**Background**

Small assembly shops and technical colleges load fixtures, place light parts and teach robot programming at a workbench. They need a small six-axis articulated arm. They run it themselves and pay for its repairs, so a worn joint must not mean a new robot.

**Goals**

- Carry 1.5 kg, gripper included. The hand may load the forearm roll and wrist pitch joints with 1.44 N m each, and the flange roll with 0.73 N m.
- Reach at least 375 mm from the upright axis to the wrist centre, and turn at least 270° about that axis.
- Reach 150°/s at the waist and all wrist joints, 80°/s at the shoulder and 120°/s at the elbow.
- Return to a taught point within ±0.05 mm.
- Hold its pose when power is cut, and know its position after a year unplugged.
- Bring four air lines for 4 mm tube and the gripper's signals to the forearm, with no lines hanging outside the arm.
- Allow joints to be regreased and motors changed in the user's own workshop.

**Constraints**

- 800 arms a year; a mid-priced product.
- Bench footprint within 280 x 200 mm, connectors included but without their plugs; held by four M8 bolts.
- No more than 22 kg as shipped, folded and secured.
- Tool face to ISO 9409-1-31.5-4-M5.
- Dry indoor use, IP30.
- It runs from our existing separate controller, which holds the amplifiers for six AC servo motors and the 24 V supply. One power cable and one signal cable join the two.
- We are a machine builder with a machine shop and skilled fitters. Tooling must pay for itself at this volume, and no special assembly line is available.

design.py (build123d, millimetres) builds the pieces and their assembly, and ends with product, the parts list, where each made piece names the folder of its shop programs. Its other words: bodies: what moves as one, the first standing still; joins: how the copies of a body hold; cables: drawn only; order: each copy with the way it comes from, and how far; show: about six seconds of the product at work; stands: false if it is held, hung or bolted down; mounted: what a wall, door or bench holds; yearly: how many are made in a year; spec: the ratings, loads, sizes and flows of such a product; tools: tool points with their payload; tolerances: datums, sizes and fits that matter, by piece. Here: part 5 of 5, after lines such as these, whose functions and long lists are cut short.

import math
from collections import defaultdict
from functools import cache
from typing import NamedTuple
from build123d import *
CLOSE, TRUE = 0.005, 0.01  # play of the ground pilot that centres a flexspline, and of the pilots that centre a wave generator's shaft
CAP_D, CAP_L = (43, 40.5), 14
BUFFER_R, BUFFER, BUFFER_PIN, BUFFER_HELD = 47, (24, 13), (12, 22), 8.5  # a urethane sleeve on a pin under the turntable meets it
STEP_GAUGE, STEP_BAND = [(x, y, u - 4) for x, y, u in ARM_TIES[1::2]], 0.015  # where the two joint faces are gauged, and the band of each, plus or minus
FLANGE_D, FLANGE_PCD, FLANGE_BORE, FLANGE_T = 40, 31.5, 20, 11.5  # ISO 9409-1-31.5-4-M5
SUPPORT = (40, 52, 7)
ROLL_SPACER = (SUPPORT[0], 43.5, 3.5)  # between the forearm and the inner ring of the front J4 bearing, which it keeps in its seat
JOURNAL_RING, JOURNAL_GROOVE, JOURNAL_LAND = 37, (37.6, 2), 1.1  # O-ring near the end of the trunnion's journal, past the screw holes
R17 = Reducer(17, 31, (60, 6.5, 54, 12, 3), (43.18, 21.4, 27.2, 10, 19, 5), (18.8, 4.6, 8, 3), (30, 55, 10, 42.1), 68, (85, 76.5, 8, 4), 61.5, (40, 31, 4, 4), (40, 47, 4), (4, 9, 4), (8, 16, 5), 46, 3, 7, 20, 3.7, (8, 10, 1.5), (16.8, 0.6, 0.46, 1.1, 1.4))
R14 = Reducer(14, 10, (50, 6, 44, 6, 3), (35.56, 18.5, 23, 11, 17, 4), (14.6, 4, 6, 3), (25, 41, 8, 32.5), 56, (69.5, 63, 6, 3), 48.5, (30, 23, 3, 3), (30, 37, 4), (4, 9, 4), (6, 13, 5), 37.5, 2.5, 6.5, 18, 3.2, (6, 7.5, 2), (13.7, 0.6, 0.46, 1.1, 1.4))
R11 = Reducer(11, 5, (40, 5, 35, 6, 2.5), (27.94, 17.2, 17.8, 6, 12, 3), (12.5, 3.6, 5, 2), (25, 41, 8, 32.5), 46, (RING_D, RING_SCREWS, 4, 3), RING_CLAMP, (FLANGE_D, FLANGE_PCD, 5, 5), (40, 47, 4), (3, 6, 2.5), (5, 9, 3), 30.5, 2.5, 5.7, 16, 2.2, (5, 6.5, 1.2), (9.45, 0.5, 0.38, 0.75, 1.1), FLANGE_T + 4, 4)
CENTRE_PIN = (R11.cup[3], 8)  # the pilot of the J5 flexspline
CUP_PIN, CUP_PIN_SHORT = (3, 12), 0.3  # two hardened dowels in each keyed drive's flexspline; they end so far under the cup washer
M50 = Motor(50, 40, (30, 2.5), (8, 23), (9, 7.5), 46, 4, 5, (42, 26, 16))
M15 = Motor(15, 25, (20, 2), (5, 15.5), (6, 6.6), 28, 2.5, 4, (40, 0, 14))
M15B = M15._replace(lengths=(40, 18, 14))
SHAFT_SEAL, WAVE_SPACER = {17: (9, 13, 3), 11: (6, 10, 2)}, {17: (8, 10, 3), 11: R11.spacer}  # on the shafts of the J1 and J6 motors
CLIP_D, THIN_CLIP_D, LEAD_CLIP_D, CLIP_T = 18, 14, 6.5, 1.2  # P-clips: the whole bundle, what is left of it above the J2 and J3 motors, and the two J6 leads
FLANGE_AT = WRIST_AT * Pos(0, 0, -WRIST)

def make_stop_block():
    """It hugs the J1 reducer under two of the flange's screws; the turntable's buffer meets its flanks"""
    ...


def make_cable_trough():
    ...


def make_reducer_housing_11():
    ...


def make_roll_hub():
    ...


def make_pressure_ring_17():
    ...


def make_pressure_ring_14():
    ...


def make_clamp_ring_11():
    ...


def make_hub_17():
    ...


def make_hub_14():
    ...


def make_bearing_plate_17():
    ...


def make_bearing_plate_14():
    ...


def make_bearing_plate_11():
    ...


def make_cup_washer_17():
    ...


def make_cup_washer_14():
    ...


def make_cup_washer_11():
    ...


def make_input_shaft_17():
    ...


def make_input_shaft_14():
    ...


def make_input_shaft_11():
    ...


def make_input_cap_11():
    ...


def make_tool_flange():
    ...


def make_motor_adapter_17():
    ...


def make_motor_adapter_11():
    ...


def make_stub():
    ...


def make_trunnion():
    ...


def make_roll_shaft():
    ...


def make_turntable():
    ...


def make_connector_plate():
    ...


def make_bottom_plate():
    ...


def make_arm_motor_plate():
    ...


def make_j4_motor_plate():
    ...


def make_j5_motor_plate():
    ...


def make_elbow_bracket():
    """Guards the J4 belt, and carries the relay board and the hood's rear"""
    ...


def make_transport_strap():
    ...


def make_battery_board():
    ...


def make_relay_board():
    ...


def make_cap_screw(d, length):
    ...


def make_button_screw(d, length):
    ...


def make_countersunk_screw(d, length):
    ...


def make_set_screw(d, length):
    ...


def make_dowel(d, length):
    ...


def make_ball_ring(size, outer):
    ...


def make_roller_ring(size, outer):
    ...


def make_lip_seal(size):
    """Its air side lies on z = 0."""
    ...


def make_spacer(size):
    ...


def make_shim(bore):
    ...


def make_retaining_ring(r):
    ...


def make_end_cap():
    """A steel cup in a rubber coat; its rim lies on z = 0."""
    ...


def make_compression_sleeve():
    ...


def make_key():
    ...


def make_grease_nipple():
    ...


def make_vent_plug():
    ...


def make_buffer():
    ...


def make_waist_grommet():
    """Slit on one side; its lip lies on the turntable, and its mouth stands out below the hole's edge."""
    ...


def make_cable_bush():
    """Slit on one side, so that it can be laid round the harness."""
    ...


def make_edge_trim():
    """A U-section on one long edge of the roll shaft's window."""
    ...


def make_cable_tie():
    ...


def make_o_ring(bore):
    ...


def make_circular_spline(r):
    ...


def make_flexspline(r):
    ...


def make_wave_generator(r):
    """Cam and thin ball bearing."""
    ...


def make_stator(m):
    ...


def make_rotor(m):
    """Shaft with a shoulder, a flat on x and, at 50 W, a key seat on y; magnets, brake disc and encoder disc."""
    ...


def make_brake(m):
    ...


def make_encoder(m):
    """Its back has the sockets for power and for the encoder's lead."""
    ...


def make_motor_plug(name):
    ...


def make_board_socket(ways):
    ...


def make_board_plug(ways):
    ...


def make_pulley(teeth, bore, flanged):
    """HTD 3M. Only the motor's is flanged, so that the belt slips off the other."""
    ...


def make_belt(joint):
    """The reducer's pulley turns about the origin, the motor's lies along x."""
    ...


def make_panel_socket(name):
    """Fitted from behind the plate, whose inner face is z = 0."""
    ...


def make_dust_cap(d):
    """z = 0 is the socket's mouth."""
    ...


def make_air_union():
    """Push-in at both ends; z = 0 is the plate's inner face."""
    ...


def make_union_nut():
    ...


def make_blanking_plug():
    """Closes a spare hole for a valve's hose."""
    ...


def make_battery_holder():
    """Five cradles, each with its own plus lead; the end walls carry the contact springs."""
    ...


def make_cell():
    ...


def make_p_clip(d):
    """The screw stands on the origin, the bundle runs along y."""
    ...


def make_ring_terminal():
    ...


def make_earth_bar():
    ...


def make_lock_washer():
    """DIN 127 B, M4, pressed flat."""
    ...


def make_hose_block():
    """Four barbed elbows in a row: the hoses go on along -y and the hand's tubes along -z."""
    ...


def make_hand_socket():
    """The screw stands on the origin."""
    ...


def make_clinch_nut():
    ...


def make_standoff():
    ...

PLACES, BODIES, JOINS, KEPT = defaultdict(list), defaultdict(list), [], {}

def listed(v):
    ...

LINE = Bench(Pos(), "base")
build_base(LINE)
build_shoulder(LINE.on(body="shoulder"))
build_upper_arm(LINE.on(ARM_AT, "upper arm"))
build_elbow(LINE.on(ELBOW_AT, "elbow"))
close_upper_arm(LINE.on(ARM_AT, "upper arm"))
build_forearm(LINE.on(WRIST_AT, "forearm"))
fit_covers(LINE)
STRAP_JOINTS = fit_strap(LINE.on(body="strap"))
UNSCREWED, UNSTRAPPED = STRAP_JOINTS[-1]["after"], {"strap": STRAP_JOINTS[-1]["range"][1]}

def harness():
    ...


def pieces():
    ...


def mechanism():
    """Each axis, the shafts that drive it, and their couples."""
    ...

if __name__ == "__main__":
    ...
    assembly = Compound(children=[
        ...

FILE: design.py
        *[at * make_input_cap_11() for at in PLACES["Input cap 11"]],  # Input cap 11
        *[at * make_motor_adapter_17() for at in PLACES["Motor adapter 17"]],  # Motor adapter 17
        *[at * make_motor_adapter_11() for at in PLACES["Motor adapter 11"]],  # Motor adapter 11
        *[at * make_reducer_housing_11() for at in PLACES["Reducer housing 11"]],  # Reducer housing 11
        *[at * make_clamp_ring_11() for at in PLACES["Clamp ring 11"]],  # Clamp ring 11
        *[at * make_tool_flange() for at in PLACES["Tool flange"]],  # Tool flange
        *[at * make_stub() for at in PLACES["Stub"]],  # Stub
        *[at * make_trunnion() for at in PLACES["Trunnion"]],  # Trunnion
        *[at * make_roll_shaft() for at in PLACES["Roll shaft"]],  # Roll shaft
        *[at * make_hub_17() for at in PLACES["Hub 17"]],  # Hub 17
        *[at * make_hub_14() for at in PLACES["Hub 14"]],  # Hub 14
        *[at * make_roll_hub() for at in PLACES["Roll hub"]],  # Roll hub
        *[at * make_pressure_ring_17() for at in PLACES["Pressure ring 17"]],  # Pressure ring 17
        *[at * make_pressure_ring_14() for at in PLACES["Pressure ring 14"]],  # Pressure ring 14
        *[at * make_input_shaft_17() for at in PLACES["Input shaft 17"]],  # Input shaft 17
        *[at * make_input_shaft_14() for at in PLACES["Input shaft 14"]],  # Input shaft 14
        *[at * make_input_shaft_11() for at in PLACES["Input shaft 11"]],  # Input shaft 11
        *[at * make_turntable() for at in PLACES["Turntable"]],  # Turntable
        *[at * make_cable_trough() for at in PLACES["Cable trough"]],  # Cable trough
        *[at * make_stop_block() for at in PLACES["Stop block"]],  # Stop block
        *[at * make_bearing_plate_17() for at in PLACES["Bearing plate 17"]],  # Bearing plate 17
        *[at * make_bearing_plate_14() for at in PLACES["Bearing plate 14"]],  # Bearing plate 14
        *[at * make_bearing_plate_11() for at in PLACES["Bearing plate 11"]],  # Bearing plate 11
        *[at * make_cup_washer_17() for at in PLACES["Cup washer 17"]],  # Cup washer 17
        *[at * make_cup_washer_14() for at in PLACES["Cup washer 14"]],  # Cup washer 14
        *[at * make_cup_washer_11() for at in PLACES["Cup washer 11"]],  # Cup washer 11
        *[at * make_bottom_plate() for at in PLACES["Bottom plate"]],  # Bottom plate
        *[at * make_elbow_bracket() for at in PLACES["Elbow bracket"]],  # Elbow bracket
        *[at * make_arm_motor_plate() for at in PLACES["Arm motor plate"]],  # Arm motor plate
        *[at * make_j4_motor_plate() for at in PLACES["J4 motor plate"]],  # J4 motor plate
        *[at * make_j5_motor_plate() for at in PLACES["J5 motor plate"]],  # J5 motor plate
        *[at * make_connector_plate() for at in PLACES["Connector plate"]],  # Connector plate
        *[at * make_transport_strap() for at in PLACES["Transport strap"]],  # Transport strap
        *[at * make_battery_board() for at in PLACES["Battery board"]],  # Battery board
        *[at * make_relay_board() for at in PLACES["Relay board"]],  # Relay board
        *[at * make_circular_spline(R17) for at in PLACES["Circular spline 17"]],  # Circular spline 17
        *[at * make_flexspline(R17) for at in PLACES["Flexspline 17"]],  # Flexspline 17
        *[at * make_wave_generator(R17) for at in PLACES["Wave generator 17"]],  # Wave generator 17
        *[at * make_o_ring(60) for at in PLACES["O-ring 60"]],  # O-ring 60
        *[at * make_lip_seal(R17.seal) for at in PLACES["Lip seal 40"]],  # Lip seal 40
        *[at * make_circular_spline(R14) for at in PLACES["Circular spline 14"]],  # Circular spline 14
        *[at * make_flexspline(R14) for at in PLACES["Flexspline 14"]],  # Flexspline 14
        *[at * make_wave_generator(R14) for at in PLACES["Wave generator 14"]],  # Wave generator 14
        *[at * make_o_ring(50) for at in PLACES["O-ring 50"]],  # O-ring 50
        *[at * make_lip_seal(R14.seal) for at in PLACES["Lip seal 30"]],  # Lip seal 30
        *[at * make_circular_spline(R11) for at in PLACES["Circular spline 11"]],  # Circular spline 11
        *[at * make_flexspline(R11) for at in PLACES["Flexspline 11"]],  # Flexspline 11
        *[at * make_wave_generator(R11) for at in PLACES["Wave generator 11"]],  # Wave generator 11
        *[at * make_o_ring(40) for at in PLACES["O-ring 40"]],  # O-ring 40
        *[at * make_o_ring(JOURNAL_RING) for at in PLACES["O-ring 37"]],  # O-ring 37
        *[at * make_lip_seal(SHAFT_SEAL[17]) for at in PLACES["Lip seal 9"]],  # Lip seal 9
        *[at * make_lip_seal(SHAFT_SEAL[11]) for at in PLACES["Lip seal 6"]],  # Lip seal 6
        *[at * make_grease_nipple() for at in PLACES["Grease nipple"]],  # Grease nipple
        *[at * make_vent_plug() for at in PLACES["Vent plug"]],  # Vent plug
        *[at * make_spacer(R17.spacer) for at in PLACES["Spacer 8x10x1.5"]],  # Spacer 8x10x1.5
        *[at * make_spacer(WAVE_SPACER[17]) for at in PLACES["Spacer 8x10x3"]],  # Spacer 8x10x3
        *[at * make_spacer(R14.spacer) for at in PLACES["Spacer 6x7.5x2"]],  # Spacer 6x7.5x2
        *[at * make_spacer(R11.spacer) for at in PLACES["Spacer 5x6.5x1.2"]],  # Spacer 5x6.5x1.2
        *[at * make_spacer(ROLL_SPACER) for at in PLACES["Spacer 40x43.5x3.5"]],  # Spacer 40x43.5x3.5
        *[at * make_shim(25) for at in PLACES["Shim 25"]],  # Shim 25
        *[at * make_shim(30) for at in PLACES["Shim 30"]],  # Shim 30
        *[at * make_shim(40) for at in PLACES["Shim 40"]],  # Shim 40
        *[at * make_retaining_ring(R17) for at in PLACES["Retaining ring 16"]],  # Retaining ring 16
        *[at * make_retaining_ring(R14) for at in PLACES["Retaining ring 13"]],  # Retaining ring 13
        *[at * make_retaining_ring(R11) for at in PLACES["Retaining ring 9"]],  # Retaining ring 9
        *[at * make_end_cap() for at in PLACES["End cap"]],  # End cap
        *[at * make_compression_sleeve() for at in PLACES["Compression sleeve"]],  # Compression sleeve
        *[at * make_key() for at in PLACES["Key"]],  # Key
        *[at * make_buffer() for at in PLACES["Buffer"]],  # Buffer
        *[at * make_roller_ring(R17.roller, True) for at in PLACES["Crossed roller bearing 30 outer ring"]],  # Crossed roller bearing 30 outer ring
        *[at * make_roller_ring(R17.roller, False) for at in PLACES["Crossed roller bearing 30 inner ring"]],  # Crossed roller bearing 30 inner ring
        *[at * make_roller_ring(R14.roller, True) for at in PLACES["Crossed roller bearing 25 outer ring"]],  # Crossed roller bearing 25 outer ring
        *[at * make_roller_ring(R14.roller, False) for at in PLACES["Crossed roller bearing 25 inner ring"]],  # Crossed roller bearing 25 inner ring
        *[at * make_ball_ring(R17.outer, True) for at in PLACES["Bearing 688 outer ring"]],  # Bearing 688 outer ring
        *[at * make_ball_ring(R17.outer, False) for at in PLACES["Bearing 688 inner ring"]],  # Bearing 688 inner ring
        *[at * make_ball_ring(R14.outer, True) for at in PLACES["Bearing 686 outer ring"]],  # Bearing 686 outer ring
        *[at * make_ball_ring(R14.outer, False) for at in PLACES["Bearing 686 inner ring"]],  # Bearing 686 inner ring
        *[at * make_ball_ring(R14.inner, True) for at in PLACES["Bearing 684 outer ring"]],  # Bearing 684 outer ring
        *[at * make_ball_ring(R14.inner, False) for at in PLACES["Bearing 684 inner ring"]],  # Bearing 684 inner ring
        *[at * make_ball_ring(R11.inner, True) for at in PLACES["Bearing MR63 outer ring"]],  # Bearing MR63 outer ring
        *[at * make_ball_ring(R11.inner, False) for at in PLACES["Bearing MR63 inner ring"]],  # Bearing MR63 inner ring
        *[at * make_ball_ring(R11.outer, True) for at in PLACES["Bearing MR95 outer ring"]],  # Bearing MR95 outer ring
        *[at * make_ball_ring(R11.outer, False) for at in PLACES["Bearing MR95 inner ring"]],  # Bearing MR95 inner ring
        *[at * make_ball_ring(SUPPORT, True) for at in PLACES["Bearing 6808 outer ring"]],  # Bearing 6808 outer ring
        *[at * make_ball_ring(SUPPORT, False) for at in PLACES["Bearing 6808 inner ring"]],  # Bearing 6808 inner ring
        *[at * make_stator(M50) for at in PLACES["Stator 50 W"]],  # Stator 50 W
        *[at * make_rotor(M50) for at in PLACES["Rotor 50 W"]],  # Rotor 50 W
        *[at * make_brake(M50) for at in PLACES["Brake 50 W"]],  # Brake 50 W
        *[at * make_encoder(M50) for at in PLACES["Encoder 50 W"]],  # Encoder 50 W
        *[at * make_stator(M15) for at in PLACES["Stator 15 W"]],  # Stator 15 W
        *[at * make_rotor(M15) for at in PLACES["Rotor 15 W"]],  # Rotor 15 W
        *[at * make_encoder(M15) for at in PLACES["Encoder 15 W"]],  # Encoder 15 W
        *[at * make_stator(M15B) for at in PLACES["Stator 15 W braked"]],  # Stator 15 W braked
        *[at * make_rotor(M15B) for at in PLACES["Rotor 15 W braked"]],  # Rotor 15 W braked
        *[at * make_brake(M15B) for at in PLACES["Brake 15 W braked"]],  # Brake 15 W braked
        *[at * make_encoder(M15B) for at in PLACES["Encoder 15 W braked"]],  # Encoder 15 W braked
        *[at * make_belt("J2") for at in PLACES["J2 belt"]],  # J2 belt
        *[at * make_belt("J3") for at in PLACES["J3 belt"]],  # J3 belt
        *[at * make_belt("J4") for at in PLACES["J4 belt"]],  # J4 belt
        *[at * make_belt("J5") for at in PLACES["J5 belt"]],  # J5 belt
        *[at * make_pulley(54, 8, False) for at in PLACES["Pulley 54T bore 8"]],  # Pulley 54T bore 8
        *[at * make_pulley(24, 6, False) for at in PLACES["Pulley 24T bore 6"]],  # Pulley 24T bore 6
        *[at * make_pulley(18, 5, False) for at in PLACES["Pulley 18T bore 5"]],  # Pulley 18T bore 5
        *[at * make_pulley(18, 8, True) for at in PLACES["Motor pulley 18T bore 8"]],  # Motor pulley 18T bore 8
        *[at * make_pulley(18, 5, True) for at in PLACES["Motor pulley 18T bore 5"]],  # Motor pulley 18T bore 5
        *[at * make_panel_socket("Power") for at in PLACES["Power socket"]],  # Power socket
        *[at * make_dust_cap(CAP_D[0]) for at in PLACES["Power socket cap"]],  # Power socket cap
        *[at * make_panel_socket("Signal") for at in PLACES["Signal socket"]],  # Signal socket
        *[at * make_dust_cap(CAP_D[1]) for at in PLACES["Signal socket cap"]],  # Signal socket cap
        *[at * make_board_socket(6) for at in PLACES["Board socket 6-way"]],  # Board socket 6-way
        *[at * make_board_plug(6) for at in PLACES["Board plug 6-way"]],  # Board plug 6-way
        *[at * make_board_socket(7) for at in PLACES["Board socket 7-way"]],  # Board socket 7-way
        *[at * make_board_plug(7) for at in PLACES["Board plug 7-way"]],  # Board plug 7-way
        *[at * make_board_socket(8) for at in PLACES["Board socket 8-way"]],  # Board socket 8-way
        *[at * make_board_plug(8) for at in PLACES["Board plug 8-way"]],  # Board plug 8-way
        *[at * make_board_socket(14) for at in PLACES["Board socket 14-way"]],  # Board socket 14-way
        *[at * make_board_plug(14) for at in PLACES["Board plug 14-way"]],  # Board plug 14-way
        *[at * make_board_socket(15) for at in PLACES["Board socket 15-way"]],  # Board socket 15-way
        *[at * make_board_plug(15) for at in PLACES["Board plug 15-way"]],  # Board plug 15-way
        *[at * make_motor_plug("Motor plug") for at in PLACES["Motor plug"]],  # Motor plug
        *[at * make_motor_plug("Encoder plug") for at in PLACES["Encoder plug"]],  # Encoder plug
        *[at * make_air_union() for at in PLACES["Air union"]],  # Air union
        *[at * make_union_nut() for at in PLACES["Air union nut"]],  # Air union nut
        *[at * make_blanking_plug() for at in PLACES["Blanking plug"]],  # Blanking plug
        *[at * make_battery_holder() for at in PLACES["Battery holder"]],  # Battery holder
        *[at * make_cell() for at in PLACES["Cell"]],  # Cell
        *[at * make_p_clip(CLIP_D) for at in PLACES["P-clip 18"]],  # P-clip 18
        *[at * make_p_clip(THIN_CLIP_D) for at in PLACES["P-clip 14"]],  # P-clip 14
        *[at * make_p_clip(LEAD_CLIP_D) for at in PLACES["P-clip 6.5"]],  # P-clip 6.5
        *[at * make_cable_tie() for at in PLACES["Cable tie"]],  # Cable tie
        *[at * make_cable_bush() for at in PLACES["Cable bush"]],  # Cable bush
        *[at * make_waist_grommet() for at in PLACES["Waist grommet"]],  # Waist grommet
        *[at * make_edge_trim() for at in PLACES["Edge trim"]],  # Edge trim
        *[at * make_lock_washer() for at in PLACES["Lock washer"]],  # Lock washer
        *[at * make_ring_terminal() for at in PLACES["Earth terminal"]],  # Earth terminal
        *[at * make_earth_bar() for at in PLACES["Earth bar"]],  # Earth bar
        *[at * make_hose_block() for at in PLACES["Hose block"]],  # Hose block
        *[at * make_hand_socket() for at in PLACES["Hand socket"]],  # Hand socket
        *[at * make_clinch_nut() for at in PLACES["Clinch nut"]],  # Clinch nut
        *[at * make_standoff() for at in PLACES["Standoff"]],  # Standoff
        *[at * make_button_screw(2.5, 6) for at in PLACES["Button screw M2.5x6"]],  # Button screw M2.5x6
        *[at * make_button_screw(2.5, 12) for at in PLACES["Button screw M2.5x12"]],  # Button screw M2.5x12
        *[at * make_button_screw(3, 8) for at in PLACES["Button screw M3x8"]],  # Button screw M3x8
        *[at * make_button_screw(3, 12) for at in PLACES["Button screw M3x12"]],  # Button screw M3x12
        *[at * make_countersunk_screw(4, 16) for at in PLACES["Countersunk screw M4x16"]],  # Countersunk screw M4x16
        *[at * make_dowel(3, 10) for at in PLACES["Pin 3x10"]],  # Pin 3x10
        *[at * make_dowel(4, 10) for at in PLACES["Pin 4x10"]],  # Pin 4x10
        *[at * make_dowel(5, 12) for at in PLACES["Pin 5x12"]],  # Pin 5x12
        *[at * make_dowel(5, 16) for at in PLACES["Pin 5x16"]],  # Pin 5x16
        *[at * make_cap_screw(3, 8) for at in PLACES["Plated screw M3x8"]],  # Plated screw M3x8
        *[at * make_cap_screw(3, 10) for at in PLACES["Plated screw M3x10"]],  # Plated screw M3x10
        *[at * make_cap_screw(3, 12) for at in PLACES["Plated screw M3x12"]],  # Plated screw M3x12
        *[at * make_cap_screw(3, 14) for at in PLACES["Plated screw M3x14"]],  # Plated screw M3x14
        *[at * make_cap_screw(3, 16) for at in PLACES["Plated screw M3x16"]],  # Plated screw M3x16
        *[at * make_cap_screw(2.5, 8) for at in PLACES["Screw M2.5x8"]],  # Screw M2.5x8
        *[at * make_cap_screw(2.5, 12) for at in PLACES["Screw M2.5x12"]],  # Screw M2.5x12
        *[at * make_cap_screw(3, 6) for at in PLACES["Screw M3x6"]],  # Screw M3x6
        *[at * make_cap_screw(3, 8) for at in PLACES["Screw M3x8"]],  # Screw M3x8
        *[at * make_cap_screw(3, 10) for at in PLACES["Screw M3x10"]],  # Screw M3x10
        *[at * make_cap_screw(3, 12) for at in PLACES["Screw M3x12"]],  # Screw M3x12
        *[at * make_cap_screw(3, 14) for at in PLACES["Screw M3x14"]],  # Screw M3x14
        *[at * make_cap_screw(3, 16) for at in PLACES["Screw M3x16"]],  # Screw M3x16
        *[at * make_cap_screw(3, 25) for at in PLACES["Screw M3x25"]],  # Screw M3x25
        *[at * make_cap_screw(4, 8) for at in PLACES["Screw M4x8"]],  # Screw M4x8
        *[at * make_cap_screw(4, 10) for at in PLACES["Screw M4x10"]],  # Screw M4x10
        *[at * make_cap_screw(4, 12) for at in PLACES["Screw M4x12"]],  # Screw M4x12
        *[at * make_cap_screw(4, 14) for at in PLACES["Screw M4x14"]],  # Screw M4x14
        *[at * make_cap_screw(4, 16) for at in PLACES["Screw M4x16"]],  # Screw M4x16
        *[at * make_cap_screw(4, 18) for at in PLACES["Screw M4x18"]],  # Screw M4x18
        *[at * make_cap_screw(4, 20) for at in PLACES["Screw M4x20"]],  # Screw M4x20
        *[at * make_cap_screw(5, 8) for at in PLACES["Screw M5x8"]],  # Screw M5x8
        *[at * make_cap_screw(5, 16) for at in PLACES["Screw M5x16"]],  # Screw M5x16
        *[at * make_cap_screw(5, 20) for at in PLACES["Screw M5x20"]],  # Screw M5x20
        *[at * make_cap_screw(6, 16) for at in PLACES["Screw M6x16"]],  # Screw M6x16
        *[at * make_set_screw(2, 3) for at in PLACES["Set screw M2x3"]],  # Set screw M2x3
        *[at * make_set_screw(3, 3) for at in PLACES["Set screw M3x3"]],  # Set screw M3x3
        *[at * make_set_screw(3, 4) for at in PLACES["Set screw M3x4"]],  # Set screw M3x4
        *[at * make_set_screw(4, 5) for at in PLACES["Set screw M4x5"]],  # Set screw M4x5
        *[at * make_dowel(5, 10) for at in PLACES["Stop pin 5x10"]],  # Stop pin 5x10
        *[at * make_dowel(5, 16) for at in PLACES["Stop pin 5x16"]],  # Stop pin 5x16
        *[at * make_dowel(6, 18) for at in PLACES["Stop pin 6x18"]],  # Stop pin 6x18
        *[at * make_dowel(8, 22) for at in PLACES["Stop pin 8x22"]],  # Stop pin 8x22
        *[at * make_dowel(*BUFFER_PIN) for at in PLACES["Stop pin 12x22"]],  # Stop pin 12x22
        *[at * make_dowel(CENTRE_PIN[0] - CLOSE, CENTRE_PIN[1]) for at in PLACES["Centring pin 6x8"]],  # Centring pin 6x8
        *[at * make_dowel(*CUP_PIN) for at in PLACES["Cup pin 3x12"]],  # Cup pin 3x12
    ])

product = {
    "name": "MELFA six-axis robot arm",
    "yearly": 800,
    "pieces": pieces(),
    "bodies": dict(BODIES),
    "joins": JOINS,
    **mechanism(),
    "tools": [{"on": "Tool flange-1", "at": listed(FLANGE_AT.position), "payload_kg": 1.5}],
    "order": LINE.steps,
    # Supply: everything comes from the controller's cabinet, through the two sockets. Its stop button cuts the motor rails and the brake rail.
    #   Motor rails: six servo amplifiers, three phases from a 280 V link; 2.6 A peak for J1 to J3, 1.2 A for J4 to J6; power socket, one lead to each motor.
    #   Brake rail: 24 V, 0.27 A each for J1 to J3, 0.15 A for J5, from the controller's brake outputs; two cores of those motors' power leads.
    #   Encoder rail: 24 V, 0.15 A; signal socket, battery board with a 0.5 A fuse, and a trunk to the relay board. Each board steps it down to 5 V, 0.3 A, with a lead each to J1 to J3, or J4 to J6; no encoder gets under 4.85 V.
    #   Backup rail: 3.6 V, 0.2 mA from the five cells, through a diode each, a fuse and a resistor on the battery board to all six encoders.
    #   Hand rail: 24 V, 0.2 A and four inputs; signal socket, battery board, trunk, relay board, hand socket.
    #   Earth: 1 mm2 from the power socket to its own screw in the base. The earth bar, screwed to bare metal there, takes the 0.34 mm2 earth core of each motor lead, which bonds that motor and its link, and 1 mm2 to the shoulder.
    #   The power socket's 28 pins carry 18 phases, 8 brake cores and the earth; one is spare.
    #   Air: four hoses at 5 bar from the unions to the hose block, whose outlets lie behind the lower port cap.
    #   Cores: 0.2 mm2 for the phases, 0.08 mm2 for brakes and signals. Motor and encoder plugs, the two round sockets, and the boards' plugs for cells, hand, encoders, signal and trunk all differ.
    "cables": harness(),
    "show": [
        {"move": UNSCREWED, "seconds": 0.3},
        {"move": UNSTRAPPED, "seconds": 0.6},
        {"move": dict.fromkeys(UNSCREWED, 0), "seconds": 0.2},
        {"move": {"J1": -125, "J2": 65, "J3": -20, "J5": -45}, "seconds": 1.2},
        {"move": {"J2": 100, "J3": -30, "J5": -70, "J6": -90}, "seconds": 0.7},
        {"move": {"J1": -50, "J2": 30, "J3": -50, "J4": -90, "J5": -130, "J6": 0}, "seconds": 1.2},
        {"move": {"J1": 30, "J2": 65, "J3": -20, "J4": 0, "J5": -45, "J6": 120}, "seconds": 1.1},
        {"move": {"J2": 100, "J3": -30, "J5": -70}, "seconds": 0.7},
        {"move": {"J1": 0, "J2": 20, "J3": -20, "J5": 0, "J6": 0}, "seconds": 1.1},
    ],
    # Both joint faces of each arm casting are finished in one set-up and gauged, so that both bear
    "tolerances": dict.fromkeys(("Upper arm", "Side plate"), {"datums": [list(STEP_GAUGE[0])], "features": [{"at": list(p), "place": STEP_BAND} for p in STEP_GAUGE]}),
    "stands": False,
    "mounted": ["Base-1"],
    "spec": {
        "grams": 19500,
        "ip": 30,
        "mates": [["Tool flange-1", f"PCD {FLANGE_PCD}"]],
        "loads": [{"joint": joint, "newton_metres": moment} for joint, moment in (("J4", 1.44), ("J5", 1.44), ("J6", 0.73))],
    },
}
